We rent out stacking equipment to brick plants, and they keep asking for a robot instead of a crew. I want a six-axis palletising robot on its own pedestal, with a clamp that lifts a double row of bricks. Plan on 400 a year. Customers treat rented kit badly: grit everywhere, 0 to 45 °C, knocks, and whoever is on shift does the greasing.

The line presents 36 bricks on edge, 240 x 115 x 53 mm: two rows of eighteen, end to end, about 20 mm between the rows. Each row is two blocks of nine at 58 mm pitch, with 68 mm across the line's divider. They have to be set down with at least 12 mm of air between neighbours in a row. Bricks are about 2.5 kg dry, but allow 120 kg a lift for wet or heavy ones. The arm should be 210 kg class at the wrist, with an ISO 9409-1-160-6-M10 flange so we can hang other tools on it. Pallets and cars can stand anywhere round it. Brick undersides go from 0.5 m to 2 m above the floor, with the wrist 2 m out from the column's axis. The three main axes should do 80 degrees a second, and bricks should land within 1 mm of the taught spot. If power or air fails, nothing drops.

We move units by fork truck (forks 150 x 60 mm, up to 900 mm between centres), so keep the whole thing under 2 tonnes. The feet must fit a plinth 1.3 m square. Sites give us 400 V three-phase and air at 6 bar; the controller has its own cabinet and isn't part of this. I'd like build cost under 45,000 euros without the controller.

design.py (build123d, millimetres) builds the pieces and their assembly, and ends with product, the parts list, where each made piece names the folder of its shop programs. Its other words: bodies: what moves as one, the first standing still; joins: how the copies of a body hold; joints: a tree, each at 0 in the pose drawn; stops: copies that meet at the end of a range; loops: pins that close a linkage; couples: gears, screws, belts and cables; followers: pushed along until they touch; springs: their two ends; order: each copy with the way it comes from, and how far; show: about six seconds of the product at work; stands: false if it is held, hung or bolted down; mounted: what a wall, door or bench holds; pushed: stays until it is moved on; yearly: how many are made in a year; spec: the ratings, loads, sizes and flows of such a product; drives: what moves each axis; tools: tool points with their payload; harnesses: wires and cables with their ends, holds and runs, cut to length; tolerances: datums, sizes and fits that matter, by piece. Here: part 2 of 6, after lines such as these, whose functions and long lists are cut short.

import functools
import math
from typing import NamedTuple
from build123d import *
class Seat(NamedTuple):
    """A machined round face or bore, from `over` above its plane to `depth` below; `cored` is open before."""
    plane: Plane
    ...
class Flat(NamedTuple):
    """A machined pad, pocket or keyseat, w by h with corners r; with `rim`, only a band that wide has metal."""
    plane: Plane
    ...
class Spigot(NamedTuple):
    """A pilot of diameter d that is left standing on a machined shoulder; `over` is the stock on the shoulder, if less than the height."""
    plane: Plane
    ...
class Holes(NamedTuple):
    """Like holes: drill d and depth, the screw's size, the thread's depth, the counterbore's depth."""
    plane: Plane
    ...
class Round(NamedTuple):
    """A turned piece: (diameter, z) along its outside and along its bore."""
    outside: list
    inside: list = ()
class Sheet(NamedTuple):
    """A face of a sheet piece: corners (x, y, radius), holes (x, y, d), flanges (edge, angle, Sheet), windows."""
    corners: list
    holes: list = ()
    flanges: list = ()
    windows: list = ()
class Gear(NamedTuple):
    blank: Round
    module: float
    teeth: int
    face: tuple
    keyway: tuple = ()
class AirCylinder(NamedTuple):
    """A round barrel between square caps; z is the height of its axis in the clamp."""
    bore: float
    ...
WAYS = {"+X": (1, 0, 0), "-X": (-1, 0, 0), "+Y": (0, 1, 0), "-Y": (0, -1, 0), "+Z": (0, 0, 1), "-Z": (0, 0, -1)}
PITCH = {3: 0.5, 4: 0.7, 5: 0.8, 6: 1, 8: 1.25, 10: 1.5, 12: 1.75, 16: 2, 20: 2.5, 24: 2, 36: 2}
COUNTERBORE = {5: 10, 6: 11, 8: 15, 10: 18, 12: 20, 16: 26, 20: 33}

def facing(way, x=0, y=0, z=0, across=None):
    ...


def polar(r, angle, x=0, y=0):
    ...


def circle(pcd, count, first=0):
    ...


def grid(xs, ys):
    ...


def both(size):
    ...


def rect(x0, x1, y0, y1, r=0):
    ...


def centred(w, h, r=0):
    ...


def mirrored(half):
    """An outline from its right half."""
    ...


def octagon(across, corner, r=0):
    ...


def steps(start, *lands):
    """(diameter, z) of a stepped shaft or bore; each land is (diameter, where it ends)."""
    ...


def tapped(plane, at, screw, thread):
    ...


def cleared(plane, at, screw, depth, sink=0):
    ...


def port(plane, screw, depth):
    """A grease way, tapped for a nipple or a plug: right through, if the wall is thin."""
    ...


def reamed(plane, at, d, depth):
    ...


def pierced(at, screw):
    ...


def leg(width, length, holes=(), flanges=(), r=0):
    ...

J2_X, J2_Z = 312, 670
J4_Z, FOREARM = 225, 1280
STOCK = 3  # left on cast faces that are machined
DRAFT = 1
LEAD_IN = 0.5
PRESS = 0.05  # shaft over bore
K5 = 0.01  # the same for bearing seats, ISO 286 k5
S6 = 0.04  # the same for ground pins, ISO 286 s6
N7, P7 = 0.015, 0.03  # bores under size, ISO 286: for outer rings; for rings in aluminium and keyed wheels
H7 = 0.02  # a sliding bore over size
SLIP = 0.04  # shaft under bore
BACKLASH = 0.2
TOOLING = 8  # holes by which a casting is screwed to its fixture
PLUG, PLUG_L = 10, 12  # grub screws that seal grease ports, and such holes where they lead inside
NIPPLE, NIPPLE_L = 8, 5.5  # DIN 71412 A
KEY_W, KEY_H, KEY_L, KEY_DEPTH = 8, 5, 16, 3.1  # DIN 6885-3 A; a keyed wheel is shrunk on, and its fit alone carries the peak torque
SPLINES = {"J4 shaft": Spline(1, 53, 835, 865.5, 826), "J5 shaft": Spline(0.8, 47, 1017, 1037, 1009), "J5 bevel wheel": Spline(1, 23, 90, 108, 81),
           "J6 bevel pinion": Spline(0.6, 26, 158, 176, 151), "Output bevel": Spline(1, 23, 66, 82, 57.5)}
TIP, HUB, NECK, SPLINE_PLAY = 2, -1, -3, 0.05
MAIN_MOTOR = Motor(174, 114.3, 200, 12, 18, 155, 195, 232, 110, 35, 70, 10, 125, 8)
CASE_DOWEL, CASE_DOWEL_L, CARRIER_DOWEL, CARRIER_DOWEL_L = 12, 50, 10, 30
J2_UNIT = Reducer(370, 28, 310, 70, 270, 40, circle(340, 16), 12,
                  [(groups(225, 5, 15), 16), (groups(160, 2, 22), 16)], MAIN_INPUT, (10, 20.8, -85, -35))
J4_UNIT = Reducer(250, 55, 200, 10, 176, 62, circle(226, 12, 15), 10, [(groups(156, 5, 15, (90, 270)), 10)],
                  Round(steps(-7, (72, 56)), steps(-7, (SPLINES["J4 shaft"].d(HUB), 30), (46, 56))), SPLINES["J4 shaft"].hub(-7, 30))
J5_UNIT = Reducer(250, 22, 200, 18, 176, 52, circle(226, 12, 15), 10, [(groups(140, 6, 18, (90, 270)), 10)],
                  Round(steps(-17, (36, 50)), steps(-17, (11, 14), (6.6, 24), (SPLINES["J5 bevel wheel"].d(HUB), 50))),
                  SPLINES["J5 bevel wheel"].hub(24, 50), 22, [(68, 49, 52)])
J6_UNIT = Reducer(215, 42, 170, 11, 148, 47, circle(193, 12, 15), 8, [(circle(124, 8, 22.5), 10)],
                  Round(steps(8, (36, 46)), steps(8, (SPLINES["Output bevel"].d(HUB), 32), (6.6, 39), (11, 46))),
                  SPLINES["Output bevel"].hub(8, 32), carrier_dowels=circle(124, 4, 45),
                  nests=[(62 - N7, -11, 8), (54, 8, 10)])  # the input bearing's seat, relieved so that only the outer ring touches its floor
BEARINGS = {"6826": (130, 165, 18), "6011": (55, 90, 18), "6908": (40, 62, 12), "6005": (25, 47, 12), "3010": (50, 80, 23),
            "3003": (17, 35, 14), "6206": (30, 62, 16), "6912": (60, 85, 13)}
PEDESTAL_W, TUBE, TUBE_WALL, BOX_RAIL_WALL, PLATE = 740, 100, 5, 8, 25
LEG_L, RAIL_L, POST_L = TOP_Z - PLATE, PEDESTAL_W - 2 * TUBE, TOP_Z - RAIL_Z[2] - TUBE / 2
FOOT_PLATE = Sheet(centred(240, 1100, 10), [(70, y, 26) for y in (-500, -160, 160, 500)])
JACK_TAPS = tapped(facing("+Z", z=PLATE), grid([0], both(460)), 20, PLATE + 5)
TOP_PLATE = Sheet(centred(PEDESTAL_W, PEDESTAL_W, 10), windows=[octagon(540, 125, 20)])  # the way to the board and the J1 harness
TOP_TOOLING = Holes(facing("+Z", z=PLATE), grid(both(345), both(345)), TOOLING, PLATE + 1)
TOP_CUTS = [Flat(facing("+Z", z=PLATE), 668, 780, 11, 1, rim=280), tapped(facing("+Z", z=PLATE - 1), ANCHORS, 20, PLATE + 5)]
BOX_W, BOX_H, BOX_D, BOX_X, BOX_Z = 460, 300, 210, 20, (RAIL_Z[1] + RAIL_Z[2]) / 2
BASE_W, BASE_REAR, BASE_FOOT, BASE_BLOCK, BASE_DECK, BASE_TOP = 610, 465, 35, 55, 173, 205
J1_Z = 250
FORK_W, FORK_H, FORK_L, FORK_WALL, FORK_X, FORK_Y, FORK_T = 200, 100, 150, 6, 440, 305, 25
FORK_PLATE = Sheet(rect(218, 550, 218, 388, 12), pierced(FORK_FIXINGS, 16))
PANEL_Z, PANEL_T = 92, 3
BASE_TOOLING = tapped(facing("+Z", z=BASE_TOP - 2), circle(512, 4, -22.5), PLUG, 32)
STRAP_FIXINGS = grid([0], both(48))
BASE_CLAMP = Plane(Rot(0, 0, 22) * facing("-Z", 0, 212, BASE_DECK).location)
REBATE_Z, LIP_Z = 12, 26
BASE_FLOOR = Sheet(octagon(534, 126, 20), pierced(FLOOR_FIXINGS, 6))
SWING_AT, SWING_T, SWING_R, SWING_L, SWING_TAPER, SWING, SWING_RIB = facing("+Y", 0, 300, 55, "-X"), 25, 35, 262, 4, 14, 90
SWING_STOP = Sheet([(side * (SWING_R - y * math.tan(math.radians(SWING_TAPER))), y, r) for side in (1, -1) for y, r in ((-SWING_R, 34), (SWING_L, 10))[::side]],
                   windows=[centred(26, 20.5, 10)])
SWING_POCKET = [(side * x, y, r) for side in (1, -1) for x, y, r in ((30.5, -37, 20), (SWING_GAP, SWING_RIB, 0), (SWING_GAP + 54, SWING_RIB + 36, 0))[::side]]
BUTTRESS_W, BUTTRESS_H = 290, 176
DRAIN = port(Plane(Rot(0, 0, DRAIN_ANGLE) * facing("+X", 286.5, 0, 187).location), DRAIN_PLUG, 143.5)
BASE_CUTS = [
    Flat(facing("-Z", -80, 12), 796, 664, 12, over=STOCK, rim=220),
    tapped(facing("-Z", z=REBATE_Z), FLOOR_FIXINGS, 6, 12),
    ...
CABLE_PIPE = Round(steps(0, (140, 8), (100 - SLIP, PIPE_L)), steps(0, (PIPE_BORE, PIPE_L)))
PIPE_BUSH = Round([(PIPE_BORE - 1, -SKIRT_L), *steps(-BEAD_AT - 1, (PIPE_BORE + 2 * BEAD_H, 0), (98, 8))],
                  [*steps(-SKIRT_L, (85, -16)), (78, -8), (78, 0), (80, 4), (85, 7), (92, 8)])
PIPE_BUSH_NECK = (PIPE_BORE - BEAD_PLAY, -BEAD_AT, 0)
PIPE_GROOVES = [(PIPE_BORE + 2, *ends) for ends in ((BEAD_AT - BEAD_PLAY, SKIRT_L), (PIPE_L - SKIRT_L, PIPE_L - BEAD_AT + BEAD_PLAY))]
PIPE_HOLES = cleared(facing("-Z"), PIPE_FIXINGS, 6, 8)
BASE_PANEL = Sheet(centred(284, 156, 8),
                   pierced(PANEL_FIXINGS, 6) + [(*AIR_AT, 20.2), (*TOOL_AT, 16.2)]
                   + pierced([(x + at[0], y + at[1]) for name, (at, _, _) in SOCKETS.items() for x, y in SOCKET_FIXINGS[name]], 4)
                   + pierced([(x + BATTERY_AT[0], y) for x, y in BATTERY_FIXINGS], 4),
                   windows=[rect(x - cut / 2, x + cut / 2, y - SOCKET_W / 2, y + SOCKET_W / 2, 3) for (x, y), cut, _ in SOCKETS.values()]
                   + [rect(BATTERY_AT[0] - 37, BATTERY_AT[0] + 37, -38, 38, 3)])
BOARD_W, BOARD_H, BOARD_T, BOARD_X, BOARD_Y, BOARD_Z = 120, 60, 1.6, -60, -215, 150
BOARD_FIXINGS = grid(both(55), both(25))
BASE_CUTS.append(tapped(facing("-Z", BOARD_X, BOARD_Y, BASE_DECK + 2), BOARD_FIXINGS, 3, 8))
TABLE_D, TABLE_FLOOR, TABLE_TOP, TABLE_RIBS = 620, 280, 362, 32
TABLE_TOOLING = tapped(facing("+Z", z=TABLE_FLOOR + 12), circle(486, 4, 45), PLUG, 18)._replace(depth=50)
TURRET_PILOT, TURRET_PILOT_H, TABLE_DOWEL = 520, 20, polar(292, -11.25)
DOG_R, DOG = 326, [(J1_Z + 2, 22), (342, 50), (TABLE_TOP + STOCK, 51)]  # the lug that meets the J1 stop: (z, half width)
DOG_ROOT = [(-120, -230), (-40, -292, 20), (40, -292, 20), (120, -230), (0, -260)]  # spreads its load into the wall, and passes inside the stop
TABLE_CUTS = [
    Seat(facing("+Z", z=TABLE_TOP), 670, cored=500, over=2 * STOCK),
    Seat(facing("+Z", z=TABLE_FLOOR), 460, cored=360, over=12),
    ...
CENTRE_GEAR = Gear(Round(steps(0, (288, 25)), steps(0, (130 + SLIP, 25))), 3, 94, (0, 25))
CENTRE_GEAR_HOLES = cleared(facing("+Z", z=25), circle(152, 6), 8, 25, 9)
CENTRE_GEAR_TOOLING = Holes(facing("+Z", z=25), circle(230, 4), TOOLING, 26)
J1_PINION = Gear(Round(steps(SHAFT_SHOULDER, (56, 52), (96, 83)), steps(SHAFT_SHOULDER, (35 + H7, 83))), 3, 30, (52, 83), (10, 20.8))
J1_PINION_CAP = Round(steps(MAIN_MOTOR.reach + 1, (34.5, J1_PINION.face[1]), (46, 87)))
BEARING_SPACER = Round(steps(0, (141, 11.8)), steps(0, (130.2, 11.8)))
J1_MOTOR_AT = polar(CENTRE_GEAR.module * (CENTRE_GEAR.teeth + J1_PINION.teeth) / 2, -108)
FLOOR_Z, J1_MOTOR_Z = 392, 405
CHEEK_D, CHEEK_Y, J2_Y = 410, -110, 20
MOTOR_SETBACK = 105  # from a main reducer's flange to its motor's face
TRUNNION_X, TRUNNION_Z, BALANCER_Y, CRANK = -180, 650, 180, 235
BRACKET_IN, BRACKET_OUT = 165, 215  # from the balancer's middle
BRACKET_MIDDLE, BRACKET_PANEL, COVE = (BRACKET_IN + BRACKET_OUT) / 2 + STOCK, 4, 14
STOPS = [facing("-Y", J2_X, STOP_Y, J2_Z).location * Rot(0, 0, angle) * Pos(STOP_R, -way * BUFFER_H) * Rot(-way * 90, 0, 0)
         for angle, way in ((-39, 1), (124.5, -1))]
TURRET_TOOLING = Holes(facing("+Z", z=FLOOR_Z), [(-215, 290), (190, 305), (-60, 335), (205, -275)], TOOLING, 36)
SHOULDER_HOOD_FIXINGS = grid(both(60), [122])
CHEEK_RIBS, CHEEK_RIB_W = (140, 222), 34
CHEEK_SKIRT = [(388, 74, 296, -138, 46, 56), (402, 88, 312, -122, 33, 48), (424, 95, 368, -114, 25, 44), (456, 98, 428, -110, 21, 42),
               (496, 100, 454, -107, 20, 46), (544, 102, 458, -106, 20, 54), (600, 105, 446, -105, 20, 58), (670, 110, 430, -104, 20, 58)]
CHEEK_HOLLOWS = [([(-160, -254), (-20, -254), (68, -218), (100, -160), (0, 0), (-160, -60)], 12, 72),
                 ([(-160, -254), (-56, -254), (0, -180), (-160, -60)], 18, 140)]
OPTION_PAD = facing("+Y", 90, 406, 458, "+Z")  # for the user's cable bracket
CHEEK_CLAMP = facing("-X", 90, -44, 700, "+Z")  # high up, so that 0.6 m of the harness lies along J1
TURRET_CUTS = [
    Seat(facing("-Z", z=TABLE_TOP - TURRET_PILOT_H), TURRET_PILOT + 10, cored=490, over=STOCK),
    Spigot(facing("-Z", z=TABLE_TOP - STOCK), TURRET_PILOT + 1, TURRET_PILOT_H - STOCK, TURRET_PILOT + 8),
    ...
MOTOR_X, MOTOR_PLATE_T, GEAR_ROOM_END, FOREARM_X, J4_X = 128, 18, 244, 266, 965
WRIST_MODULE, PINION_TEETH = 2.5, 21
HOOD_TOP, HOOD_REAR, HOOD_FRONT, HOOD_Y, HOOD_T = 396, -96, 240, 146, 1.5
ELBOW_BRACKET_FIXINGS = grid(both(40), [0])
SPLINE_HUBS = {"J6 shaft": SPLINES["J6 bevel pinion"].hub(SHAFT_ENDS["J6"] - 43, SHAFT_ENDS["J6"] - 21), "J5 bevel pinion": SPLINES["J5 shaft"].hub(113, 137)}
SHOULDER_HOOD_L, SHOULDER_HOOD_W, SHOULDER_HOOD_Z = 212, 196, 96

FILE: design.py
SHOULDER_HOOD = Sheet(rect(-SHOULDER_HOOD_W / 2, SHOULDER_HOOD_W / 2, -SHOULDER_HOOD_L - 2 * HOOD_T, -2 * HOOD_T), flanges=[
    (2, 90, leg(SHOULDER_HOOD_W, 38, pierced([(x + SHOULDER_HOOD_W / 2, z - SHOULDER_HOOD_Z - 2 * HOOD_T) for x, z in SHOULDER_HOOD_FIXINGS], 6), r=6)),
    (0, -90, leg(SHOULDER_HOOD_W, 180, r=6)),
    (1, -90, leg(SHOULDER_HOOD_L, 150, r=6)),
    (3, -90, leg(SHOULDER_HOOD_L, 150, r=6))])
BRACKET_T, BRACKET_FOOT, BRACKET_LEAN = 6, 53, 34
ELBOW_BRACKET = Sheet(rect(-70, 70, -BRACKET_FOOT, 16), pierced(ELBOW_BRACKET_FIXINGS, 6), [(0, 90 + BRACKET_LEAN, leg(140, 94, r=8))])
ELBOW_CLAMP = Pos(0, -BRACKET_FOOT, 2 * BRACKET_T) * Rot(-BRACKET_LEAN, 0, 0) * facing("-Y", 0, -2 * BRACKET_T, 66, "+Z").location
ELBOW_CLAMP_TAPS = tapped(Plane(ELBOW_CLAMP), STRAP_FIXINGS, 6, BRACKET_T + 2)

# ---------------------------------------------------------------- wrist

NECK_D, WRIST_REAR, WRIST_COLLAR = 114, J4_X + J4_UNIT.out - FOREARM, -216
J5_Y, WRIST_SIDE, WRIST_END = -132, -80, 76
RING_IN, RING_OUT, LEG_IN, LEG_FLOOR, LEG_OUT, LEG_W = -87, J5_Y + J5_UNIT.flange, 79, 102, 127, 124
SIDE_GEAR_Y = LEG_FLOOR + 2, LEG_OUT - 5
JOURNAL_SEAL, JOURNAL_Y = (62, 80, 7), 87  # the seal shuts the side gears' room at J5, outside the journal's bearing
J6_X, CROSS_X = 170, 120
BEVEL_MODULE, BEVEL_ADDENDUM = 4, 0.8  # straight stub teeth with round roots
LARGE_BEVEL, SMALL_BEVEL = (18, 12), (12, 9)  # teeth, face width
# Shanks behind the bevel heads, z from the cone's apex. A DIN 988 shim between head and bearing is picked to set each mesh
BEVELS = {"J5 bevel pinion": (LARGE_BEVEL, [(58, 49.5), (50 + K5, 74), (49.5, 160)],
                              [(35 - N7, 46), (28, 106), (SPLINES["J5 shaft"].d(HUB), SPLINE_HUBS["J5 bevel pinion"].z1), (40 + H7, 160)]),
          "J5 bevel wheel": (LARGE_BEVEL, [(58, 56.5), (50 + K5, SPLINES["J5 bevel wheel"].neck)], []),
          "J6 bevel pinion": (SMALL_BEVEL, [(22, 31.5), (17 + K5, 47), (17 - SLIP, SPLINES["J6 bevel pinion"].neck)], []),
          "Cross bevel": (SMALL_BEVEL, [(36, 41.5), (30 + K5, 59), (29, JOURNAL_Y + 1), (25 + K5, LEG_OUT - 3)], []),
          "Output bevel": (SMALL_BEVEL, [(36, 41.5), (30 + K5, SPLINES["Output bevel"].neck)], [])}
CROSS_KEY, SHIM_T, SHIMS = (25, LEG_FLOOR + 12), 0.5, {17: 24, 30: 42, 50: 62}
BEVEL_TAPS = {name: [tapped(facing("+Z", z=SPLINES[name].z1), [(0, 0)], 6, 12)] for name in ("J5 bevel wheel", "Output bevel")}
QUILL = Round(steps(50, (90, 195), (100 - SLIP, -WRIST_REAR - 8), (114, -WRIST_REAR)), steps(50, (80 - N7, 73), (70, -WRIST_REAR)))
JOURNAL = Round(steps(58, (62 + PRESS, JOURNAL_Y), (60 + K5, LEG_FLOOR - 2)), steps(58, (42, JOURNAL_Y + 1), (47 - N7, LEG_FLOOR - 2)))
SIDE_GEAR_RIM, IDLER_Y = [(65, y) for y in SIDE_GEAR_Y], SIDE_GEAR_Y[1] - BEARINGS["3003"][2]
SIDE_GEAR = Gear(Round(SIDE_GEAR_RIM, [(25 - P7, y) for y in SIDE_GEAR_Y]), WRIST_MODULE, 24, SIDE_GEAR_Y, (KEY_W, 14.5))
IDLER = Gear(Round(SIDE_GEAR_RIM, steps(SIDE_GEAR_Y[0], (30, IDLER_Y), (35 - N7, SIDE_GEAR_Y[1]))), WRIST_MODULE, 24, SIDE_GEAR_Y)
# The idler's ground pin is borne at both ends: its foot is pressed into the housing, and its tip stands in a blind bore of the cover, which keeps it in
IDLER_FOOT, IDLER_FOOT_L, IDLER_TIP, IDLER_TIP_L = 22, 19, 16, 4
IDLER_PIN = Round(steps(LEG_FLOOR - IDLER_FOOT_L, (IDLER_FOOT + S6, LEG_FLOOR), (27, IDLER_Y - 2), (22, IDLER_Y), (17 + K5, SIDE_GEAR_Y[1]),
                        (IDLER_TIP - H7, LEG_OUT + IDLER_TIP_L - 0.2)))
WRIST_SPOT_FACE = Spigot(facing("+X", WRIST_COLLAR), 136, STOCK, 200)
J4_CARRIER_HOLES = cleared(facing("-X", WRIST_REAR), J4_UNIT.taps[0][0], 10, 40)
J5_CARRIER_HOLES = cleared(facing("-Z", z=-J5_UNIT.back), J5_UNIT.taps[0][0], 10, J5_UNIT.back + J5_UNIT.out, 16)
WRIST_PORTS = [port(facing("-Z", -140, 0, -61), PLUG, 21), port(facing("+Z", z=NECK_D / 2 + 1), PLUG, 29)]
WRIST_CUTS = [
    Seat(facing("-X", WRIST_REAR - 4), 206, cored=85, over=8),
    Seat(facing("-X", WRIST_REAR - 4), J4_UNIT.carrier + H7, 4, 85, fit=True),
    Seat(facing("-X", WRIST_REAR), 115, 8, 85),
    Seat(facing("-X", WRIST_REAR + 8), 100, 52, 85, fit=True),
    Seat(facing("-Y", 0, WRIST_SIDE - 4), 200, cored=60, over=5),
    Seat(facing("-Y", 0, WRIST_SIDE - 4), J5_UNIT.carrier + H7, 4, 60, fit=True),
    Seat(facing("-Y", 0, WRIST_SIDE), 80, 23, 60, fit=True),
    Seat(facing("-Y", 0, -57), 78, 36, 60),
    Seat(facing("+Y", 0, WRIST_END), 124, cored=44, over=5),
    Seat(facing("+Y", 0, WRIST_END), 62, 34, 44, fit=True),
    Seat(facing("+Y", 0, 42), 55, 14, 44),
    tapped(facing("-Y", 0, WRIST_SIDE), J5_CARRIER_HOLES.at, 10, 30),
    *WRIST_PORTS,
    J4_CARRIER_HOLES]
SIDE_COVER_T = 6
TILT_RING, TILT_NECK = 268, 100
# From its ring to its side gears' room the housing is one saddle, hollow where the wrist's neck swings in:
# y, half its height, x of its shoulder and of its back, half the back's height
TILT_SADDLE = [(-100, 88, 116, 99, 80), (-80, 96, 122, 101, 82), (-60, 105, 134, 101, 70), (-40, 110, 150, 94, 38), (-20, 113, 159, 89, 18), (0, 114, 162, 87, 13),
               (20, 112, 159, 84, 13), (40, 106, 148, 80, 21), (60, 96, 128, 76, 38), (80, 80, 112, 70, 48), (100, 58, 100, 64, 44)]
SIDE_COVER_FIXINGS = grid((-25, 35, 95, 150), both(50)) + [(-52, 0)]
LEG_OUTLINE = [(-LEG_W / 2, -LEG_W / 2, 45), (J6_X - 2, -LEG_W / 2, 16), (J6_X - 2, LEG_W / 2, 16), (-LEG_W / 2, LEG_W / 2, 45)]
SIDE_COVER = Sheet(LEG_OUTLINE, pierced(SIDE_COVER_FIXINGS, 5))
SIDE_COVER_SEAT = Seat(facing("-Z", CROSS_X / 2), IDLER_TIP, IDLER_TIP_L, fit=True)
TILT_PORTS = [port(facing("+Z", 5, LEG_FLOOR + 12, LEG_W / 2), PLUG, 25), port(facing("-Z", 110, LEG_FLOOR + 12, -LEG_W / 2), PLUG, 25),  # side gears
              port(Plane(Pos(116, 0, 52.5) * Rot(0, -54, 0)), PLUG, 52)]  # output bevels and J6 reducer
TILT_CUTS = [
    Flat(facing("+X", J6_X), 250, 240, 11, over=2 * STOCK),
    Seat(facing("+X", J6_X), J6_UNIT.pilot + H7, 12, fit=True),
    Seat(facing("+X", J6_X - 12), 56, 42),
    tapped(facing("+X", J6_X), J6_UNIT.ring, 8, 15),
    Seat(facing("-Y", 0, RING_OUT), 276, cored=185, over=5),
    Flat(facing("-Y", 128, RING_OUT), 100, 226, 11, over=5),
    Seat(facing("-Y", 0, RING_OUT), J5_UNIT.pilot + H7, 24, 192, fit=True),
    tapped(facing("-Y", 0, RING_OUT), J5_UNIT.ring, 10, 17),
    Flat(facing("+Y", 53, LEG_OUT), 240, 134, 11, over=STOCK),
    Flat(facing("+Y", 56, LEG_OUT), 200, 88, 43, LEG_OUT - LEG_FLOOR),
    Seat(facing("+Y", 0, LEG_FLOOR), 85 - N7, LEG_FLOOR - JOURNAL_Y, fit=True),
    Seat(facing("+Y", 0, JOURNAL_Y), JOURNAL_SEAL[1], JOURNAL_Y - LEG_IN + 1, fit=True),
    Seat(facing("+Y", CROSS_X / 2, LEG_FLOOR), IDLER_FOOT, IDLER_FOOT_L + 0.5, fit=True),
    Seat(facing("+Y", CROSS_X, LEG_FLOOR), 62, LEG_FLOOR - 42, fit=True),
    Seat(facing("+Y", CROSS_X, 42), 55, 32),
    tapped(facing("+Y", 0, LEG_OUT), SIDE_COVER_FIXINGS, 5, 12),
    *TILT_PORTS]
J5_COVER = Round([(250, 0), (250, 14), (244, 18), (212, 18), (204, 27), (190, 30)], steps(0, (200, 21)))
J5_COVER_HOLES = cleared(facing("+Z", z=7), J5_UNIT.ring, 10, 7)
J5_INLET = port(facing("+Z", 50, 0, 30), NIPPLE, 15)
J5_COVER_CUTS = [*[Seat(facing("+Z", *at, 7), 21, over=22) for at in J5_UNIT.ring], J5_COVER_HOLES]
# ISO 9409-1-160-6-M10
TOOL_FLANGE = Round(steps(-4, (200, 18)), steps(-4, (148, 0), (60, 10), (100, 18)))
TOOL_FIXINGS, TOOL_DOWEL = circle(160, 6), [polar(80, 90)]
TOOL_FLANGE_HOLES = cleared(facing("+Z", z=18), J6_UNIT.taps[0][0], 10, 18, 11)
TOOL_FLANGE_TOOLING = Holes(facing("+Z", z=10), circle(80, 4), TOOLING, 11)
TOOL_FLANGE_CUTS = [TOOL_FLANGE_HOLES, tapped(facing("+Z", z=18), TOOL_FIXINGS, 10, 25), reamed(facing("+Z", z=18), TOOL_DOWEL, 10, 12)]
TOOL_FLANGE_DOWELS = reamed(facing("+Z", z=18), J6_UNIT.carrier_dowels, CARRIER_DOWEL, 19)

# ---------------------------------------------------------------- brick clamp: x out of the flange, z up

BRICK, BRICK_PITCH, BRICKS, BRICK_Z = (240, 53, 115), 58, 9, -287  # so many in each half of a row
CLAMP_X, ADAPTER_W, ADAPTER_TOP, ADAPTER_T = 320, 240, 128, 15
BEAM, BEAM_WALL, STRUT_WALL, BEAM_L, BEAM_X, BEAM_Z, STRUT_Y = 50, 3, 5, 1240, 80, 95, 85
BEAM_SOLE, BEAM_TOP = BEAM_Z - BEAM / 2, BEAM_Z + BEAM / 2
STRUT_L, TIE_L = CLAMP_X - BEAM_X - BEAM / 2 - ADAPTER_T, 2 * BEAM_X - BEAM
GUIDE_D, GUIDE_Z, FRAME_T, FRAME_SOLE = 25, 40, 10, 14
GUIDES, GUIDE_L = grid(both(BEAM_X), [GUIDE_Z]), BEAM_L + 2 * FRAME_T
GUIDE_HOLE, GUIDE_HOLES = (reamed(facing("+Z", z=FRAME_T), at, GUIDE_D, FRAME_T + 10) for at in ([(0, GUIDE_Z)], GUIDES))  # in line, after welding
ADAPTER_HOLES = cleared(facing("+Z", z=ADAPTER_T), TOOL_FIXINGS, 10, ADAPTER_T)
ADAPTER = Sheet([(-ADAPTER_W / 2, -105, 60), (ADAPTER_W / 2, -105, 60), (ADAPTER_W / 2, ADAPTER_TOP, 12), (-ADAPTER_W / 2, ADAPTER_TOP, 12)], [(0, 0, 84)])
ADAPTER_TOOLING = Holes(facing("+Z", z=ADAPTER_T), grid(both(STRUT_Y), [BEAM_Z]) + grid(both(70), [-80]), TOOLING, ADAPTER_T + 1)
ADAPTER_CUTS = [Seat(facing("-Z"), 90, ADAPTER_T + 0.5, 80, fit=True), ADAPTER_HOLES, reamed(facing("-Z", across="-X"), TOOL_DOWEL, 10, 11)]
VALVE_PANEL_TAPS = tapped(facing("+Z", z=ADAPTER_T), grid([107], (-45, 0, 45)), 6, ADAPTER_T + 2)
HOSE_CLIP_TAP = tapped(facing("+Y", 0, BEAM / 2, 140, "+Z"), [(0, 0)], 8, STRUT_WALL + 3)
CENTRING_RING = Round(steps(-6, (100 - SLIP, 0), (90 + PRESS, 12)), steps(-6, (70, 12)))
GUIDE_STAY = Sheet(mirrored([(BEAM / 2, FRAME_SOLE, 6), (BEAM / 2, BEAM_SOLE, 3)]))

# Each hanger carries two bricks. The middle two stay beside the guide stays; the cylinders draw the outermost away,
# and each takes the next along by a link pin once the gap between them has opened
SPREAD_GAP = FRAME_T
SPREAD_STROKE = SPREAD_GAP * (BRICKS - 1)
HANGER_YS = sorted(side * (FRAME_T / 2 + BRICK_PITCH * (i + 0.5)) for side in both(1) for i in range(BRICKS))
HANGER_T, HANGER_WEB, HANGER_RIM, HANGER_RIB = 30, 4, 3.5, 2.5
OUTER_DRAFT, INNER_DRAFT, DIE_STOCK = 1.5, 3, 0.7
HANGER_POST, HANGER_LEG, HANGER_FOOT = 15, (158, 186), (130, 207)
YOKE_Z, FOOT_Z, FOOT_T, TONGUE_Z = (6, 46), -82, 4, -154
LINEAR_BUSH, HANGER_EYE = (GUIDE_D, 40, BRICK_PITCH), 48  # ISO 10285; its polymer liner runs dry in the brick dust, and its aluminium shell stays tight in the cold
LINK_X, LINK_Z, LINK_D, LINK_NECK = 9, 55, 14, 7  # the pins pull close to the middle, so that no hanger cocks on its rods
LINK_SHANK, LINK_SLOT = BRICK_PITCH - HANGER_WEB, LINK_NECK + 1
LINK_PIN = Round(steps(0, (LINK_D, BRICK_PITCH + SPREAD_GAP + 5)))
LINK_GROOVE, LINK_TAP = (LINK_NECK, LINK_SHANK, BRICK_PITCH + SPREAD_GAP), tapped(facing("-Z"), [(0, 0)], 6, 14)
LINK_HOLE = Holes(facing("+X", LINK_D / 2, 0, 30), [(0, 0)], 4, LINK_D + 1)  # for a tommy bar

# Every brick has a guided cylinder of its own, whose finger draws it against the hanger's middle finger
GRIP_BORE, GRIP_ROD, GRIP_SPRING, GRIP_STROKE, JAW_OPENING = 25, 12, 22, 30, 22  # the rest of the stroke bends the finger and follows a short brick
GRIP_X, GRIP_W, GRIP_H, GRIP_CHAMBER, GRIP_PISTON, GRIP_PLATE = (136, 226), 36, 84, 160, 12, 10
GRIP_Z, GRIP_GUIDES = FOOT_Z - GRIP_H / 2, grid([0], both(26))
GRIP_FIXINGS, GRIP_PORT = grid((144, 199), [0]), facing("+Z", 216, 0, FOOT_Z)
FINGER_T, FINGER_W, FINGER_SLOT, FINGER_TOP, FINGER_ROOT, FINGER_TIP = 3, 44, 14, -102, -168, -259
FINGER_FIXINGS = grid([0], (-113, -151))
FINGER = Sheet([(-FINGER_W / 2, FINGER_TOP, 4), (-FINGER_W / 2, FINGER_TIP, 3), (-FINGER_SLOT / 2, FINGER_TIP, 3), (-FINGER_SLOT / 2, FINGER_ROOT, 6),
                (FINGER_SLOT / 2, FINGER_ROOT, 6), (FINGER_SLOT / 2, FINGER_TIP, 3), (FINGER_W / 2, FINGER_TIP, 3), (FINGER_W / 2, FINGER_TOP, 4)],
               pierced(FINGER_FIXINGS, 5))
PAD, PAD_T, PAD_SQUEEZE, PAD_Z = Sheet(centred(FINGER_W, 30, 3)), 5, 0.5, FINGER_TIP + 15
BRICK_X = FINGER_T / 2 + PAD_T - PAD_SQUEEZE
JAW_X = BRICK_X + BRICK[0] + PAD_T - PAD_SQUEEZE
# A pipe on each cylinder carries a Y fitting, and loops of hose join these; the inner row's pass under the struts
G_THREAD, G_PITCH, G_DEPTH = 9.7, 0.907, 7  # G1/8, ISO 228
RISERS, BRANCH_H, BRANCH_PORT, LOOP_L, TUBES_D = {"inner": 70, "outer": 170}, 34, 8, 140, 14

DRAW_EYE, CORE_PIN = (0, sum(YOKE_Z) / 2), 3
HANGER_FACE = facing("+Z", z=HANGER_T / 2)
HANGER_TOOLING = Holes(HANGER_FACE, [*grid(both(140), [sum(YOKE_Z) / 2]), (0, -50)], 6, HANGER_T)  # cored, for the fixture's screws
HANGER_BORES = [Seat(facing("+Z", *at, HANGER_T / 2), LINEAR_BUSH[1], HANGER_T + 0.5, LINEAR_BUSH[1] - 2.1, fit=True) for at in GUIDES]
SKIM = 12  # the width of the cuts that take the draft off the soles, the screws' seats and the tongue
HANGER_FLATS = [Flat(facing("+Z", x, z, HANGER_T / 2, across), length + SKIM, SKIM, SKIM / 2, HANGER_T + 0.5) for x, z, across, length in (
    *[(x, FOOT_Z - SKIM / 2, "-X", 82) for x in both(sum(HANGER_FOOT) / 2)],
    *[(side * x, FOOT_Z + FOOT_T + SKIM / 2, "+X", 12) for side in both(1) for x, _ in GRIP_FIXINGS],
    ((FINGER_T - SKIM) / 2, (FINGER_TOP + TONGUE_Z) / 2, "+Y", FINGER_TOP - TONGUE_Z + 4))]
FOOT_HOLES = cleared(facing("-Y", 0, FOOT_Z), [(side * x, y) for side in both(1) for x, y in GRIP_FIXINGS], 6, FOOT_T)
HANGER_HOLES = [FOOT_HOLES, tapped(HANGER_FACE, [DRAW_EYE], 6, 18),
                tapped(facing("-X", FINGER_T / 2), [(z, y) for y, z in FINGER_FIXINGS], 5, HANGER_POST + 1)]

# The end units: a fat cylinder above the guide rods and a slimmer one below them carry a pusher, which is pinned to the outermost hanger
END_T, END_ARM, END_ARM_L, END_ARM_Z = 12, (20, 40), 190, BEAM_Z - 2
END_Y, END_ARM_FIXINGS = GUIDE_L / 2 + END_T, grid([0], both(11))
SPREAD = AirCylinder(50, 20, 60, 66, 170, 152, grid(both(23.25), both(23.25)), 8)  # the mounting face of ISO 15552
LOWER_SPREAD = AirCylinder(40, 16, 46, 54, 140, -8, grid(both(19), both(19)), 6)  # likewise
SPREAD_CAP, SPREAD_STUD, SPREAD_PISTON, PORT_H = 24, 12, 20, 14
DRAW_PIN, EYE_BOLT_HEAD, EYE_BOLT_W, EYE_BOLT_L, EYE_BOLT_RISE = 6, 14, 7, 25, 9  # DIN 444 B M6
PUSHER_W, PUSHER_T, PUSHER_Z = 30, 12, (LOWER_SPREAD.z - 16, SPREAD.z + 16)
PUSHER_Y, PUSHER_FACE = HANGER_YS[-1] + (HANGER_T - PUSHER_T) / 2 + EYE_BOLT_RISE, facing("+Z", z=PUSHER_T)
PUSHER_CUTS = [Flat(facing("+Z", *DRAW_EYE, PUSHER_T), EYE_BOLT_W + 0.2, EYE_BOLT_HEAD + 8, 3.5, PUSHER_T + 0.5),
               tapped(PUSHER_FACE, grid([0], (SPREAD.z, LOWER_SPREAD.z)), SPREAD_STUD, PUSHER_T + 4),
               reamed(facing("+X", PUSHER_W / 2, DRAW_EYE[1], PUSHER_T / 2), [(0, 0)], DRAW_PIN, PUSHER_W + 3)]
SPREADERS = {"Spread": (SPREAD, END_Y), "Lower spread": (LOWER_SPREAD, END_Y + END_ARM_L - LOWER_SPREAD.length)}  # with the place of the front face
END_ARM_HOLES = pierced([(x, z + END_ARM_Z) for x, z in END_ARM_FIXINGS], 8)
END_ARM_TAPS = [tapped(plane, END_ARM_FIXINGS, 8, 16) for plane in (facing("-Z"), facing("+Z", z=END_ARM_L))]
BEAM_END = Sheet(mirrored([(TIE_L / 2, BEAM_SOLE - 4, 8), (TIE_L / 2, FRAME_SOLE, 6), (BEAM_X + BEAM / 2, FRAME_SOLE, 6), (BEAM_X + BEAM / 2, BEAM_TOP, 4)]), END_ARM_HOLES)
END_BRACKET = Sheet(mirrored([(16, BEAM_SOLE, 5), (35, BEAM_TOP - 6, 10), (35, SPREAD.z + 35, 8)]),
                    [(0, SPREAD.z, 2 * SPREAD.rod + 0.6), *END_ARM_HOLES, *pierced([(x, z + SPREAD.z) for x, z in SPREAD.fixings], SPREAD.screw)])
END_CHEEK = Sheet(rect(-30, 30, -54, 115, 6), END_ARM_HOLES + pierced([(x, z + LOWER_SPREAD.z) for x, z in LOWER_SPREAD.fixings], LOWER_SPREAD.screw))
# A magnetic switch reports each end of an upper cylinder's stroke
SWITCH_L, SWITCH_W, SWITCH_H = 36, 10, 6
SPREAD_SWITCHES = [facing("+Y", 0, SPREAD.cap / 2, SPREAD.length / 2 + z, "-Z") for z in both(SPREAD_STROKE / 2 - 5)]

# The valves stand on a panel beside the flange; places are (y, z), and the units' own frames have x toward the flange and y up
VALVE_PANEL_T, VALVE_AT, REGULATOR_AT = 6, (222, 55), (205, -70)
VALVE_XS, VALVE_W, VALVE_H, MANIFOLD_T, REGULATOR_T = (-62, -28, 6), 32, 90, 30, 42
VALVE_FIXINGS, REGULATOR_FIXINGS, REGULATOR_XS = grid((-85, 85), [-53]) + [(28, 53)], grid([0], both(30)), both(38)
VALVE_TAPS = tapped(facing("+Z", z=VALVE_PANEL_T), [(y - u, z + v) for (y, z), fixings in ((VALVE_AT, VALVE_FIXINGS), (REGULATOR_AT, REGULATOR_FIXINGS))
                                                    for u, v in fixings], 5, VALVE_PANEL_T + 2)
VALVE_PANEL = Sheet([(95, -60, 6), (135, -112, 10), (275, -112, 10), (322, -20, 10), (322, 100, 8), (184, 118, 8), (184, 58, 6), (95, 58, 6)],
                    [*pierced(VALVE_PANEL_TAPS.at, 6), (*REGULATOR_AT, 24)])  # air and cables come from behind the panel, clear of the wrist
RAIL_TAPS = tapped(facing("-Y", 0, -TUBE / 2, RAIL_L / 2 + BOX_X, "+Z"), grid(both(190), [0]), 8, BOX_RAIL_WALL + 3)


# ---------------------------------------------------------------- features

def outline(plane, corners):
    """A sketch on the plane, from corners (x, y) or (x, y, radius)."""
    with BuildSketch(mode=Mode.PRIVATE) as sketch:
        Polygon(*[corner[:2] for corner in corners], align=None)
        for r in {corner[2] for corner in corners if corner[2:] and corner[2]}:
            spots = [corner[:2] for corner in corners if corner[2:] == (r,)]
            fillet([v for v in sketch.vertices() if any(math.dist((v.X, v.Y), spot) < 1e-4 for spot in spots)], r)
    return plane * sketch.sketch


def slab(plane, corners, height, draft=0, mode=Mode.ADD):
    """Extrudes an outline off its plane; with draft it narrows on the way."""
    extrude(outline(plane, corners), abs(height), dir=plane.z_dir * math.copysign(1, height), taper=draft, mode=mode)


def spin(plane, section, mode=Mode.ADD):
    """Revolves a closed section (radius, z) about the plane's normal."""
    side = Plane(plane.origin, x_dir=plane.x_dir, z_dir=-plane.y_dir)
    revolve(outline(side, section), Axis(plane.origin, plane.z_dir), mode=mode)


def barrel(plane, stations, mode=Mode.ADD):
    """A solid of revolution through stations (diameter, z)."""
    spin(plane, [(0, stations[0][1]), *[(d / 2, *rest) for d, *rest in stations], (0, stations[-1][1])], mode)


def disc(plane, d, z0, z1, mode=Mode.ADD, at=((0, 0),)):
    with Locations(*[plane.location * Pos(x, y, (z0 + z1) / 2) for x, y in at]):
        Cylinder(d / 2, abs(z1 - z0), mode=mode)


def bore(plane, d, z0, z1, at=((0, 0),)):
    disc(plane, d, z0, z1, Mode.SUBTRACT, at)


def section(shape):
    """The closed half section (radius, z) of a turned piece, with a lead-in on each square outside corner."""
    outside = [(d / 2, z) for d, z in shape.outside]
    inside = [(d / 2, z) for d, z in shape.inside] or [(0, outside[0][1])]
    if inside[-1][1] < outside[-1][1] and not (shape.inside and shape.inside[0][1] > outside[0][1]):
        inside += [(0, inside[-1][1]), (0, outside[-1][1])]
    loop = list(dict.fromkeys(outside + inside[::-1]))
    points = []
    for a, b, c in zip(loop[-1:] + loop, loop, loop[1:] + loop[:1]):
        u, v = Vector(b) - Vector(a), Vector(c) - Vector(b)
        if b[0] and u.X * u.Y == 0 and u.dot(v) == 0 and u.cross(v).Z > 0 and min(u.length, v.length) > 2.5 * LEAD_IN:
            points += [tuple(Vector(b) + way.normalized() * LEAD_IN)[:2] for way in (-u, v)]
        else:
            points.append(b)
    return points


def hole(cut):
    """The room that one drilled, tapped or counterbored hole takes."""
    lands = [(cut.d, -cut.thread), (cut.screw, 0)] if cut.thread else [(cut.d, -cut.sink)]
    with BuildPart(mode=Mode.PRIVATE) as room:
        barrel(Plane.XY, steps(-cut.depth, *lands, *([(COUNTERBORE[cut.screw], 20)] if cut.sink else [])))
    return room.part


def machine(*cuts):
    """Takes seats, flats and holes out of the piece that is being built."""
    for cut in cuts:
        if isinstance(cut, Seat):
            mouth = [(cut.d, -LEAD_IN), (cut.d + 2 * LEAD_IN, 0)] if cut.fit else [(cut.d, cut.over)]
            barrel(cut.plane, [(cut.d, -cut.depth), *mouth], Mode.SUBTRACT)
        elif isinstance(cut, Spigot):
            spin(cut.plane, rect(cut.d / 2, cut.outside / 2, 0, cut.height + 1), Mode.SUBTRACT)
        elif isinstance(cut, Flat):
            with BuildSketch(cut.plane.offset(cut.over), mode=Mode.PRIVATE) as pocket:
                SlotOverall(cut.w, cut.h) if 2 * cut.r == cut.h else RectangleRounded(cut.w, cut.h, cut.r)
            extrude(pocket.sketch, -cut.over - cut.depth, mode=Mode.SUBTRACT)
    for cut in cuts:
        if isinstance(cut, Holes):
            tool = hole(cut)
            add([cut.plane.location * Pos(*at) * tool for at in cut.at], mode=Mode.SUBTRACT)


def keyseat(d, z):
    return Flat(facing("+X", d / 2, 0, z, "+Z"), KEY_L, KEY_W, KEY_W / 2, KEY_DEPTH, 1)


def cap_hole(cap, motor):
    (_, z0), (_, z1) = cap.outside[0], cap.outside[-1]
    return cleared(facing("+Z", z=z1), [(0, 0)], motor.end_screw, z1 - z0)


def keyway(width, reach, z0, z1):
    slab(Plane.XY.offset(z0), rect(0, reach, -width / 2, width / 2), z1 - z0, mode=Mode.SUBTRACT)


def fold(sheet, t, plane=Plane.XY):
    """A face of sheet t thick with its flanges, bent to an inner radius of t."""
    slab(plane, sheet.corners, t)
    for d in {hole[2] for hole in sheet.holes}:
        bore(plane, d, 0, t, [hole[:2] for hole in sheet.holes if hole[2] == d])
    for window in sheet.windows:
        slab(plane, window, t, mode=Mode.SUBTRACT)
    for edge, angle, flange in sheet.flanges:
        a, b = (plane.from_local_coords(sheet.corners[i % len(sheet.corners)][:2]) for i in (edge, edge + 1))
        root = Plane(b, x_dir=a - b, z_dir=plane.z_dir)
        centre = 2 * t if angle > 0 else -t
        end = outline(Plane(b, x_dir=a - b, z_dir=-root.y_dir), rect(0, (a - b).length, 0, t))
        revolve(end, Axis(b + plane.z_dir * centre, root.x_dir * angle), abs(angle))
        fold(flange, t, Plane(root.location * Pos(0, 0, centre) * Rot(angle, 0, 0) * Pos(0, 0, -centre)))


def half_tooth(module, teeth, r, thinner=BACKLASH / 2):
    """Half the angle, in degrees, that a 20 degree involute tooth spans at radius r."""
    pitch, pressure = module * teeth / 2, math.radians(20)
    roll = math.acos(min(1, pitch * math.cos(pressure) / r))
    return math.degrees((math.pi * module / 2 - thinner) / (2 * pitch) + math.tan(pressure) - pressure - math.tan(roll) + roll)


def tooth_line(module, teeth, thinner=BACKLASH / 2, addendum=1):
    """The closed line round the teeth of a gear or a splined shaft."""
    pitch = module * teeth / 2
    radii = (pitch - 1.25 * module, max(pitch * math.cos(math.radians(20)), pitch - 0.9 * module), pitch, pitch + addendum * module)
    flank = [(r, half_tooth(module, teeth, r, thinner)) for r in radii]
    flank[0] = (radii[0], flank[0][1] + math.degrees(0.1 * module / radii[0]))
    edges = []
    for middle in (360 * i / teeth for i in range(teeth)):
        rising, falling = ([polar(r, middle + side * half) for r, half in flank] for side in both(1))
        next_root = polar(radii[0], middle + 360 / teeth - flank[0][1])
        edges += [Edge.make_line(*rising[:2]), Edge.make_three_point_arc(*rising[1:]), Edge.make_line(rising[3], falling[3]),
                  Edge.make_three_point_arc(*falling[:0:-1]), Edge.make_line(falling[1], falling[0]), Edge.make_line(falling[0], next_root)]
    return Wire(edges)


def toothed_rim(gear):
    """The sketch of a gear's teeth, on a rim that reaches two modules under the pitch circle."""
    return Plane.XY.offset(gear.face[0]) * Face(tooth_line(gear.module, gear.teeth), [Wire.make_circle(gear.module * (gear.teeth / 2 - 2))])


def spline_shaft(spline):
    """Cuts a shaft's neck, and the gaps between its teeth."""
    spin(Plane.XY, rect(spline.d(NECK) / 2, spline.d(TIP) / 2 + 1, spline.neck, spline.z0), Mode.SUBTRACT)
    gaps = Face(Wire.make_circle(spline.d(TIP) / 2 + 1), [tooth_line(spline.module, spline.teeth, SPLINE_PLAY, 1.1)])
    extrude(Plane.XY.offset(spline.z0) * gaps, spline.z1 - spline.z0, dir=(0, 0, 1), mode=Mode.SUBTRACT)


def spline_broach(spline):
    """The corners of the broach that cuts a splined hub."""
    flank = [(r, half_tooth(spline.module, spline.teeth, r, 0)) for r in (spline.module * (spline.teeth / 2 + height) for height in (-0.6, 0.2, 1.1))]
    return [polar(r, 360 * i / spline.teeth + side * half) for i in range(spline.teeth) for side in both(1) for r, half in flank[::-side]]


def spline_hub(spline):
    slab(Plane.XY.offset(spline.z0), spline_broach(spline), spline.z1 - spline.z0, mode=Mode.SUBTRACT)


def splines(name):
    if name in SPLINES:
        spline_shaft(SPLINES[name])
    if name in SPLINE_HUBS:
        spline_hub(SPLINE_HUBS[name])


def cone_point(along, above):
    """(diameter, z) of a point so far along a mitre gear's pitch cone, and so far above it."""
    return (along + above) * math.sqrt(2), (along - above) / math.sqrt(2)


def bevel_blank(name):
    (teeth, face), shank, hollow = BEVELS[name]
    if name in SPLINES:
        shank = [*shank, (SPLINES[name].d(TIP), SPLINES[name].z1)]
    heel = BEVEL_MODULE * teeth / math.sqrt(2)
    toe, tip, root = 1 - face / heel, BEVEL_ADDENDUM * BEVEL_MODULE, -1.6 * BEVEL_MODULE
    dish, back = cone_point(heel * toe, root * toe), cone_point(heel, root)
    outside = [cone_point(heel * toe, tip * toe), cone_point(heel, tip), back, *steps(back[1], *shank)]
    return Round(outside, [outside[0], dish, *steps(dish[1], *hollow)])

def bevel_gap(teeth):
    """Half a tooth gap on the back cone, as (height above the pitch cone, half width): root, foot, pitch, tip."""
    virtual = teeth * math.sqrt(2)
    pitch = BEVEL_MODULE * virtual / 2
    radii = [pitch + BEVEL_MODULE * height for height in (-BEVEL_ADDENDUM, 0, 1.1)]
    foot, middle, tip = (polar(r, 180 / virtual - half_tooth(BEVEL_MODULE, virtual, r), -pitch) for r in radii)
    return (foot[0] - 0.95 * foot[1], 0), foot, middle, tip


def screw_taps(plane, at, screw, depth):
    """The tapped holes of a bought unit, for its entry among the pieces."""
    return [{"male": False, "d": screw, "pitch": PITCH[screw], "from": list(plane.from_local_coords((x, y, 0))),
             "to": list(plane.from_local_coords((x, y, -depth)))} for x, y in at]


# ---------------------------------------------------------------- families of pieces

def turned_piece(shape, *cuts):
    with BuildPart() as piece:
        spin(Plane.XY, section(shape))
        machine(*cuts)
    return piece.part


def sheet_piece(sheet, t, *cuts):
    with BuildPart() as piece:
        fold(sheet, t)
        machine(*cuts)
    return piece.part


def tube_piece(w, h, wall, length, *cuts):
    with BuildPart() as piece:
        with BuildSketch():
            RectangleRounded(w, h, 2 * wall)
            RectangleRounded(w - 2 * wall, h - 2 * wall, wall, mode=Mode.SUBTRACT)
        extrude(amount=length)
        machine(*cuts)
    return piece.part


def spur_gear(gear, *cuts):
    with BuildPart() as piece:
        web = gear.module * (gear.teeth / 2 - 1.5)
        spin(Plane.XY, section(gear.blank._replace(outside=[(min(d, 2 * web), z) for d, z in gear.blank.outside])))
        if gear.keyway:
            keyway(*gear.keyway, gear.blank.outside[0][1], gear.blank.outside[-1][1])
        machine(*cuts)
        extrude(toothed_rim(gear), gear.face[1] - gear.face[0], dir=(0, 0, 1))
    return piece.part


def greased_bush(shape, groove, *cuts):
    with BuildPart() as bush:
        spin(Plane.XY, section(shape))
        bore(Plane.XY, *groove)
        machine(*cuts)
    return bush.part


def bevel_cuts(name):
    return [keyseat(*CROSS_KEY)] if name == "Cross bevel" else BEVEL_TAPS.get(name, [])


def bevel_gear(name):
    teeth, face = BEVELS[name][0]
    heel = BEVEL_MODULE * teeth / math.sqrt(2)
    along = Vector(1, 0, 1).normalized()
    with BuildPart() as gap:
        for size in (0.97 - face / heel, 1.03):
            root, foot, middle, tip = ((h * size, w * size) for h, w in bevel_gap(teeth))
            with BuildSketch(Plane(along * heel * size, x_dir=(1, 0, -1), z_dir=along)):
                with BuildLine():
                    ThreePointArc(foot, root, (foot[0], -foot[1]))
                    mirror(ThreePointArc(foot, middle, tip), Plane.XZ)
                    Line(tip, (tip[0], -tip[1]))
                make_face()
        loft(ruled=True)
    with BuildPart() as piece:
        spin(Plane.XY, section(bevel_blank(name)))
        with PolarLocations(0, teeth, 180 / teeth):
            add(gap.part, mode=Mode.SUBTRACT)
        machine(*bevel_cuts(name))
        splines(name)
    return piece.part


def machined_casting(skin, core, *cuts):
    with BuildPart() as piece:
        add(skin)
        if core:
            add(core, mode=Mode.SUBTRACT)
        machine(*cuts)
    return piece.part


# ---------------------------------------------------------------- pedestal and base

def make_foot_plate():
    return sheet_piece(FOOT_PLATE, PLATE, JACK_TAPS)


def make_leg():
    return tube_piece(TUBE, TUBE, TUBE_WALL, LEG_L)


def make_rail():
    return tube_piece(TUBE, TUBE, TUBE_WALL, RAIL_L)


def make_box_rail():
    return tube_piece(TUBE, TUBE, BOX_RAIL_WALL, RAIL_L, RAIL_TAPS)


def make_post():
    return tube_piece(TUBE, TUBE, TUBE_WALL, POST_L)


def make_top_plate():
    return sheet_piece(TOP_PLATE, PLATE, TOP_TOOLING, *TOP_CUTS)


def make_fork_pocket():
    return tube_piece(FORK_W, FORK_H, FORK_WALL, FORK_L)


def make_fork_plate():
    return sheet_piece(FORK_PLATE, FORK_T)


def base_skin():
    sole = Plane.XY.offset(-STOCK)
    with BuildPart() as skin:
        slab(sole, centred(BASE_W, BASE_W, 16), BASE_FOOT + STOCK, DRAFT)
        for x, y in grid(both(260), both(260)):
            slab(sole, rect(x - 44, x + 44, y - 44, y + 44, 15), BASE_BLOCK + 2 * STOCK, DRAFT)
        slab(sole, octagon(596, 186, 40), 183, DRAFT)
        barrel(Plane.XY, [(566, 170), (564, BASE_TOP - 2, 14), (488, BASE_TOP - 2), (480, BASE_TOP + STOCK)])
        slab(sole, rect(3 - BASE_REAR, -250, -152, 152, 12), 181, DRAFT)  # connector box
        slab(facing("-X", 12 - BASE_REAR, 0, PANEL_Z), centred(286, 158, 8), 12)
        slab(sole, rect(*both(BUTTRESS_W / 2), 230, 332, 10), BUTTRESS_H + STOCK, DRAFT)
        slab(SWING_AT, SWING_POCKET, 40, mode=Mode.SUBTRACT)
        slab(DRAIN.plane, [(-22, -16), (22, -16), (19, 15, 6), (-19, 15, 6)], -24)
        for angle in (0, -90):  # pads for the type plate
            slab(sole.rotated((0, 0, angle)), rect(280, 304, -62, 62, 5), 92, DRAFT)
        slab(sole, octagon(540, 127, 20), REBATE_Z + STOCK, 1.5, Mode.SUBTRACT)
        slab(sole, octagon(525, 153, 20), LIP_Z + 2 * STOCK, 1.5, Mode.SUBTRACT)
        slab(Plane.XY.offset(LIP_Z), octagon(547, 172, 30), BASE_DECK + 2 - LIP_Z, 1.5, Mode.SUBTRACT)
        slab(Plane.XY.offset(LIP_Z), rect(19 - BASE_REAR, -240, -136, 136, 12), 160 - LIP_Z, 1.5, Mode.SUBTRACT)
        barrel(Plane.XY, [(320, BASE_DECK - STOCK), (332, BASE_DECK + 4)])
        slab(BASE_CLAMP, centred(62, 118, 10), -5)
        slab(Plane.XY.offset(LIP_Z), [(-100, 280), (-62, 254, 10), (62, 254, 10), (100, 280)], BUTTRESS_H - LIP_Z)  # backs the stop's pocket
        barrel(Plane.XY, [(94, BASE_DECK - 5), (90, BASE_TOP + 5)], Mode.SUBTRACT)
    return skin.part


def base_core():
    with BuildPart() as core:
        slab(facing("-X", 30 - BASE_REAR, 0, PANEL_Z), centred(240, 112, 10), 40)
    return core.part


def make_base():
    with BuildPart() as base:
        add(machined_casting(base_skin(), base_core(), BASE_TOOLING, *BASE_CUTS))
        spin(DRAIN.plane.offset(-DRAIN.depth), [(0, 0), (DRAIN.d / 2, 0), (0, -0.3 * DRAIN.d)], Mode.SUBTRACT)  # the drill's point
    return base.part


def make_cable_pipe():
    with BuildPart() as pipe:
        spin(Plane.XY, section(CABLE_PIPE))
        for groove in PIPE_GROOVES:
            bore(Plane.XY, *groove)
        machine(PIPE_HOLES)
    return pipe.part


def make_pipe_bush():
    d, z0, z1 = PIPE_BUSH_NECK
    with BuildPart() as bush:
        spin(Plane.XY, section(PIPE_BUSH))
        spin(Plane.XY, rect(d / 2, d, z0, z1), Mode.SUBTRACT)
    return bush.part


def make_base_floor():
    return sheet_piece(BASE_FLOOR, PANEL_T)


def make_swing_stop():
    return sheet_piece(SWING_STOP, SWING_T)


def make_base_panel():
    return sheet_piece(BASE_PANEL, PANEL_T)


def make_encoder_board():
    return sheet_piece(Sheet(centred(BOARD_W, BOARD_H), [(x, y, 3.2) for x, y in BOARD_FIXINGS]), BOARD_T)


# ---------------------------------------------------------------- table and turret

def table_skin():
    top = TABLE_TOP + STOCK
    with BuildPart() as rib:
        for z, reach, half in ((274, 262, 5), (342, 307, 8)):
            with BuildSketch(Plane.XY.offset(z)):
                add(outline(Plane.XY, rect(256, reach, -half, half, 2.5)))
        loft()
    with BuildPart() as skin:
        loft([outline(Plane.XY.offset(z), rect(-half, half, -DOG_R - (z - J1_Z) / 50, -258, 5)) for z, half in DOG], ruled=True)
        loft([outline(Plane.XY.offset(z), [(x, y - out * (y < -280), *r) for x, y, *r in DOG_ROOT]) for z, out in ((DOG[0][0], 0), (top, 4))])
        spin(Plane.XY, [(186, J1_Z - STOCK), (234, J1_Z - STOCK), (236, J1_Z + 1), (266, J1_Z + 1, 4), (267, 276), (276, 338, 6), (TABLE_D / 2 - 1, 340, 3),
                        (TABLE_D / 2, top), (255, top), (252, TABLE_FLOOR + 12, 3), (187, TABLE_FLOOR + 12)])
        with PolarLocations(0, TABLE_RIBS, 180 / TABLE_RIBS):
            add(rib.part)
    return skin.part


def make_table():
    return machined_casting(table_skin(), None, TABLE_TOOLING, *TABLE_CUTS)


def make_centre_gear():
    return spur_gear(CENTRE_GEAR, CENTRE_GEAR_TOOLING, CENTRE_GEAR_HOLES)


def make_j1_pinion():
    return spur_gear(J1_PINION)


def make_j1_pinion_cap():
    return turned_piece(J1_PINION_CAP, cap_hole(J1_PINION_CAP, MAIN_MOTOR))


def make_bearing_spacer():
    return turned_piece(BEARING_SPACER)


def coved_foot(x0, x1, y0, y1, r):
    """The fillet that runs round the foot of a web on the turret's floor."""
    loft([outline(Plane.XY.offset(FLOOR_Z + z), rect(x0 - flare, x1 + flare, y0 - flare, y1 + flare, r + flare))
          for flare, z in (polar(COVE, angle, COVE - 1, COVE - 2) for angle in range(260, 170, -20))])


def bracket(side, corners, bay):
    """An upright web of the turret, which thins as it rises. Its outer face is sunk between a raised rim and the trunnion's boss."""
    half, y = (BRACKET_OUT - BRACKET_IN) / 2, BALANCER_Y + side * BRACKET_MIDDLE
    with BuildSketch(mode=Mode.PRIVATE) as panel:
        add(outline(Plane.XY, bay))
        with Locations((TRUNNION_X, TRUNNION_Z)):
            Circle(62, mode=Mode.SUBTRACT)
        fillet(panel.vertices(), 14)
    with BuildPart(mode=Mode.PRIVATE) as recess:
        extrude(facing("-Y", 0, y + side * BRACKET_PANEL) * panel.sketch, 2 * half, dir=(0, side, 0))
        fillet(recess.edges().filter_by(Plane.XZ), 8)
    with BuildPart(mode=Mode.PRIVATE) as web:
        slab(facing("-Y", 0, y + 2 * half), corners, 4 * half)
        slab(facing("+X", -400, y), [(-half - 5, TABLE_TOP), (half + 5, TABLE_TOP), (half - 1, 720), (1 - half, 720)], 800, mode=Mode.INTERSECT)
        fillet([edge for edge in web.edges().filter_by(Axis.Y, reverse=True) if edge.center().Z > FLOOR_Z], 7)
        add(recess.part, mode=Mode.SUBTRACT)
    return web.part


def stop_boss(stop):
    with BuildPart(mode=Mode.PRIVATE) as boss:
        slab(Plane.XY.offset(-28), [(-62, 0), (-92, -104), (-76, -116), (32, -30), (32, 0)], 56)
        fillet(boss.edges(), 6)
    return stop * Rot(90, 0, 0) * boss.part


def cheek_rib(x):
    """A buttress that sweeps from the cheek's cradle down to the floor."""
    with BuildPart(mode=Mode.PRIVATE) as rib:
        slab(facing("+X", x), [(0, FLOOR_Z - 20), (150, FLOOR_Z - 20), (66, FLOOR_Z + 16, 80), (0, 520)], CHEEK_RIB_W)
        fillet([edge for edge in rib.edges().filter_by(Plane.YZ) if edge.center().Y > 1 and edge.center().Z > FLOOR_Z - 19], 6)
    return rib.part


def turret_skin():
    sole, foot = Plane.XY.offset(TABLE_TOP - STOCK), FLOOR_Z - 6
    cheek = facing("-Y", J2_X, J2_Y + STOCK, J2_Z)
    with BuildPart(mode=Mode.PRIVATE) as skirt:
        loft([outline(Plane.XY.offset(z), rect(*sizes)) for z, *sizes in CHEEK_SKIRT])
        barrel(cheek, [(CHEEK_D, 0), (CHEEK_D, 55, 70), (304, J2_Y + STOCK - CHEEK_Y, 16)])
        slab(cheek, rect(-260, 260, -J2_UNIT.d / 2 - 22, 260), -60, mode=Mode.SUBTRACT)
    with BuildPart() as skin:
        barrel(Plane.XY, [(TABLE_D + 4, TABLE_TOP - STOCK), (TABLE_D + 2, FLOOR_Z)])
        slab(sole, [(-272, 0), (235, 0), (235, 300, 70), (175, 416, 30), (-272, 416, 24)], FLOOR_Z - TABLE_TOP + STOCK, DRAFT)
        slab(sole, [(110, -260), (205, -302, 14), (240, -270, 14), (240, -150)], FLOOR_Z - TABLE_TOP + STOCK, DRAFT)  # zeroing lug
        fillet(skin.edges().group_by(Axis.Z)[-1], 5)
        spin(sole, [(245, 0), (246, -TURRET_PILOT_H), (TURRET_PILOT / 2 + 2, -TURRET_PILOT_H), (TURRET_PILOT / 2 + STOCK, 0)])
        add(skirt.part)
        add(bracket(1, [(-250, foot), (152, foot), (148, 480, 60), (-120, 710, 55), (-240, 710, 55)], [(-224, 418), (126, 418), (124, 467), (-89, 650), (-216, 650)]))
        add(bracket(-1, [(-254, foot), (-84, foot), (-120, 710, 55), (-240, 710, 55)], [(-228, 418), (-112, 418), (-137, 640), (-219, 640)]))
        for side, x0, x1 in ((1, -249, 151), (-1, -253, -87)):
            coved_foot(x0, x1, *[BALANCER_Y + side * BRACKET_MIDDLE + y for y in both(29)], 8)
        slab(facing("+Z", *J1_MOTOR_AT, foot), centred(180, 180, 12), J1_MOTOR_Z + STOCK - foot, DRAFT)
        slab(CHEEK_CLAMP, rect(-80, 31, -63, 70, 10), -28)
        slab(facing("+Z", OPTION_PAD.origin.X, OPTION_PAD.origin.Y, foot), rect(-18, 18, -36, 0, 5), 118, DRAFT)
        for x in CHEEK_RIBS:
            add(cheek_rib(x))
        for stop in STOPS:
            add(stop_boss(stop))
    return skin.part


def turret_core():
    with BuildPart() as core:
        for corners, r, depth in CHEEK_HOLLOWS:
            with BuildSketch(facing("-Y", J2_X, -8, J2_Z)) as hollow:
                add(outline(Plane.XY, corners))
                Circle(CHEEK_D / 2 - 12, mode=Mode.SUBTRACT)
                fillet(hollow.vertices(), r)
            extrude(amount=depth, dir=WAYS["-Y"])
        barrel(facing("+Y", J2_X, 0, J2_Z), steps(CHEEK_Y - 5, (106, J2_Y - 74), (J2_UNIT.pilot - 8, J2_Y + 10)))
        slab(facing("-Y", J2_X, J2_Y - MOTOR_SETBACK - STOCK, J2_Z), centred(196, 196, 16), 30)
        for x, y in ((0, 0), J1_MOTOR_AT):
            disc(facing("+Z", x, y), 106, TABLE_TOP - 30, J1_MOTOR_Z + 30)
    return core.part


def make_turret():
    return machined_casting(turret_skin(), turret_core(), TURRET_TOOLING, *TURRET_CUTS)


def make_shoulder_hood():
    return sheet_piece(SHOULDER_HOOD, HOOD_T)
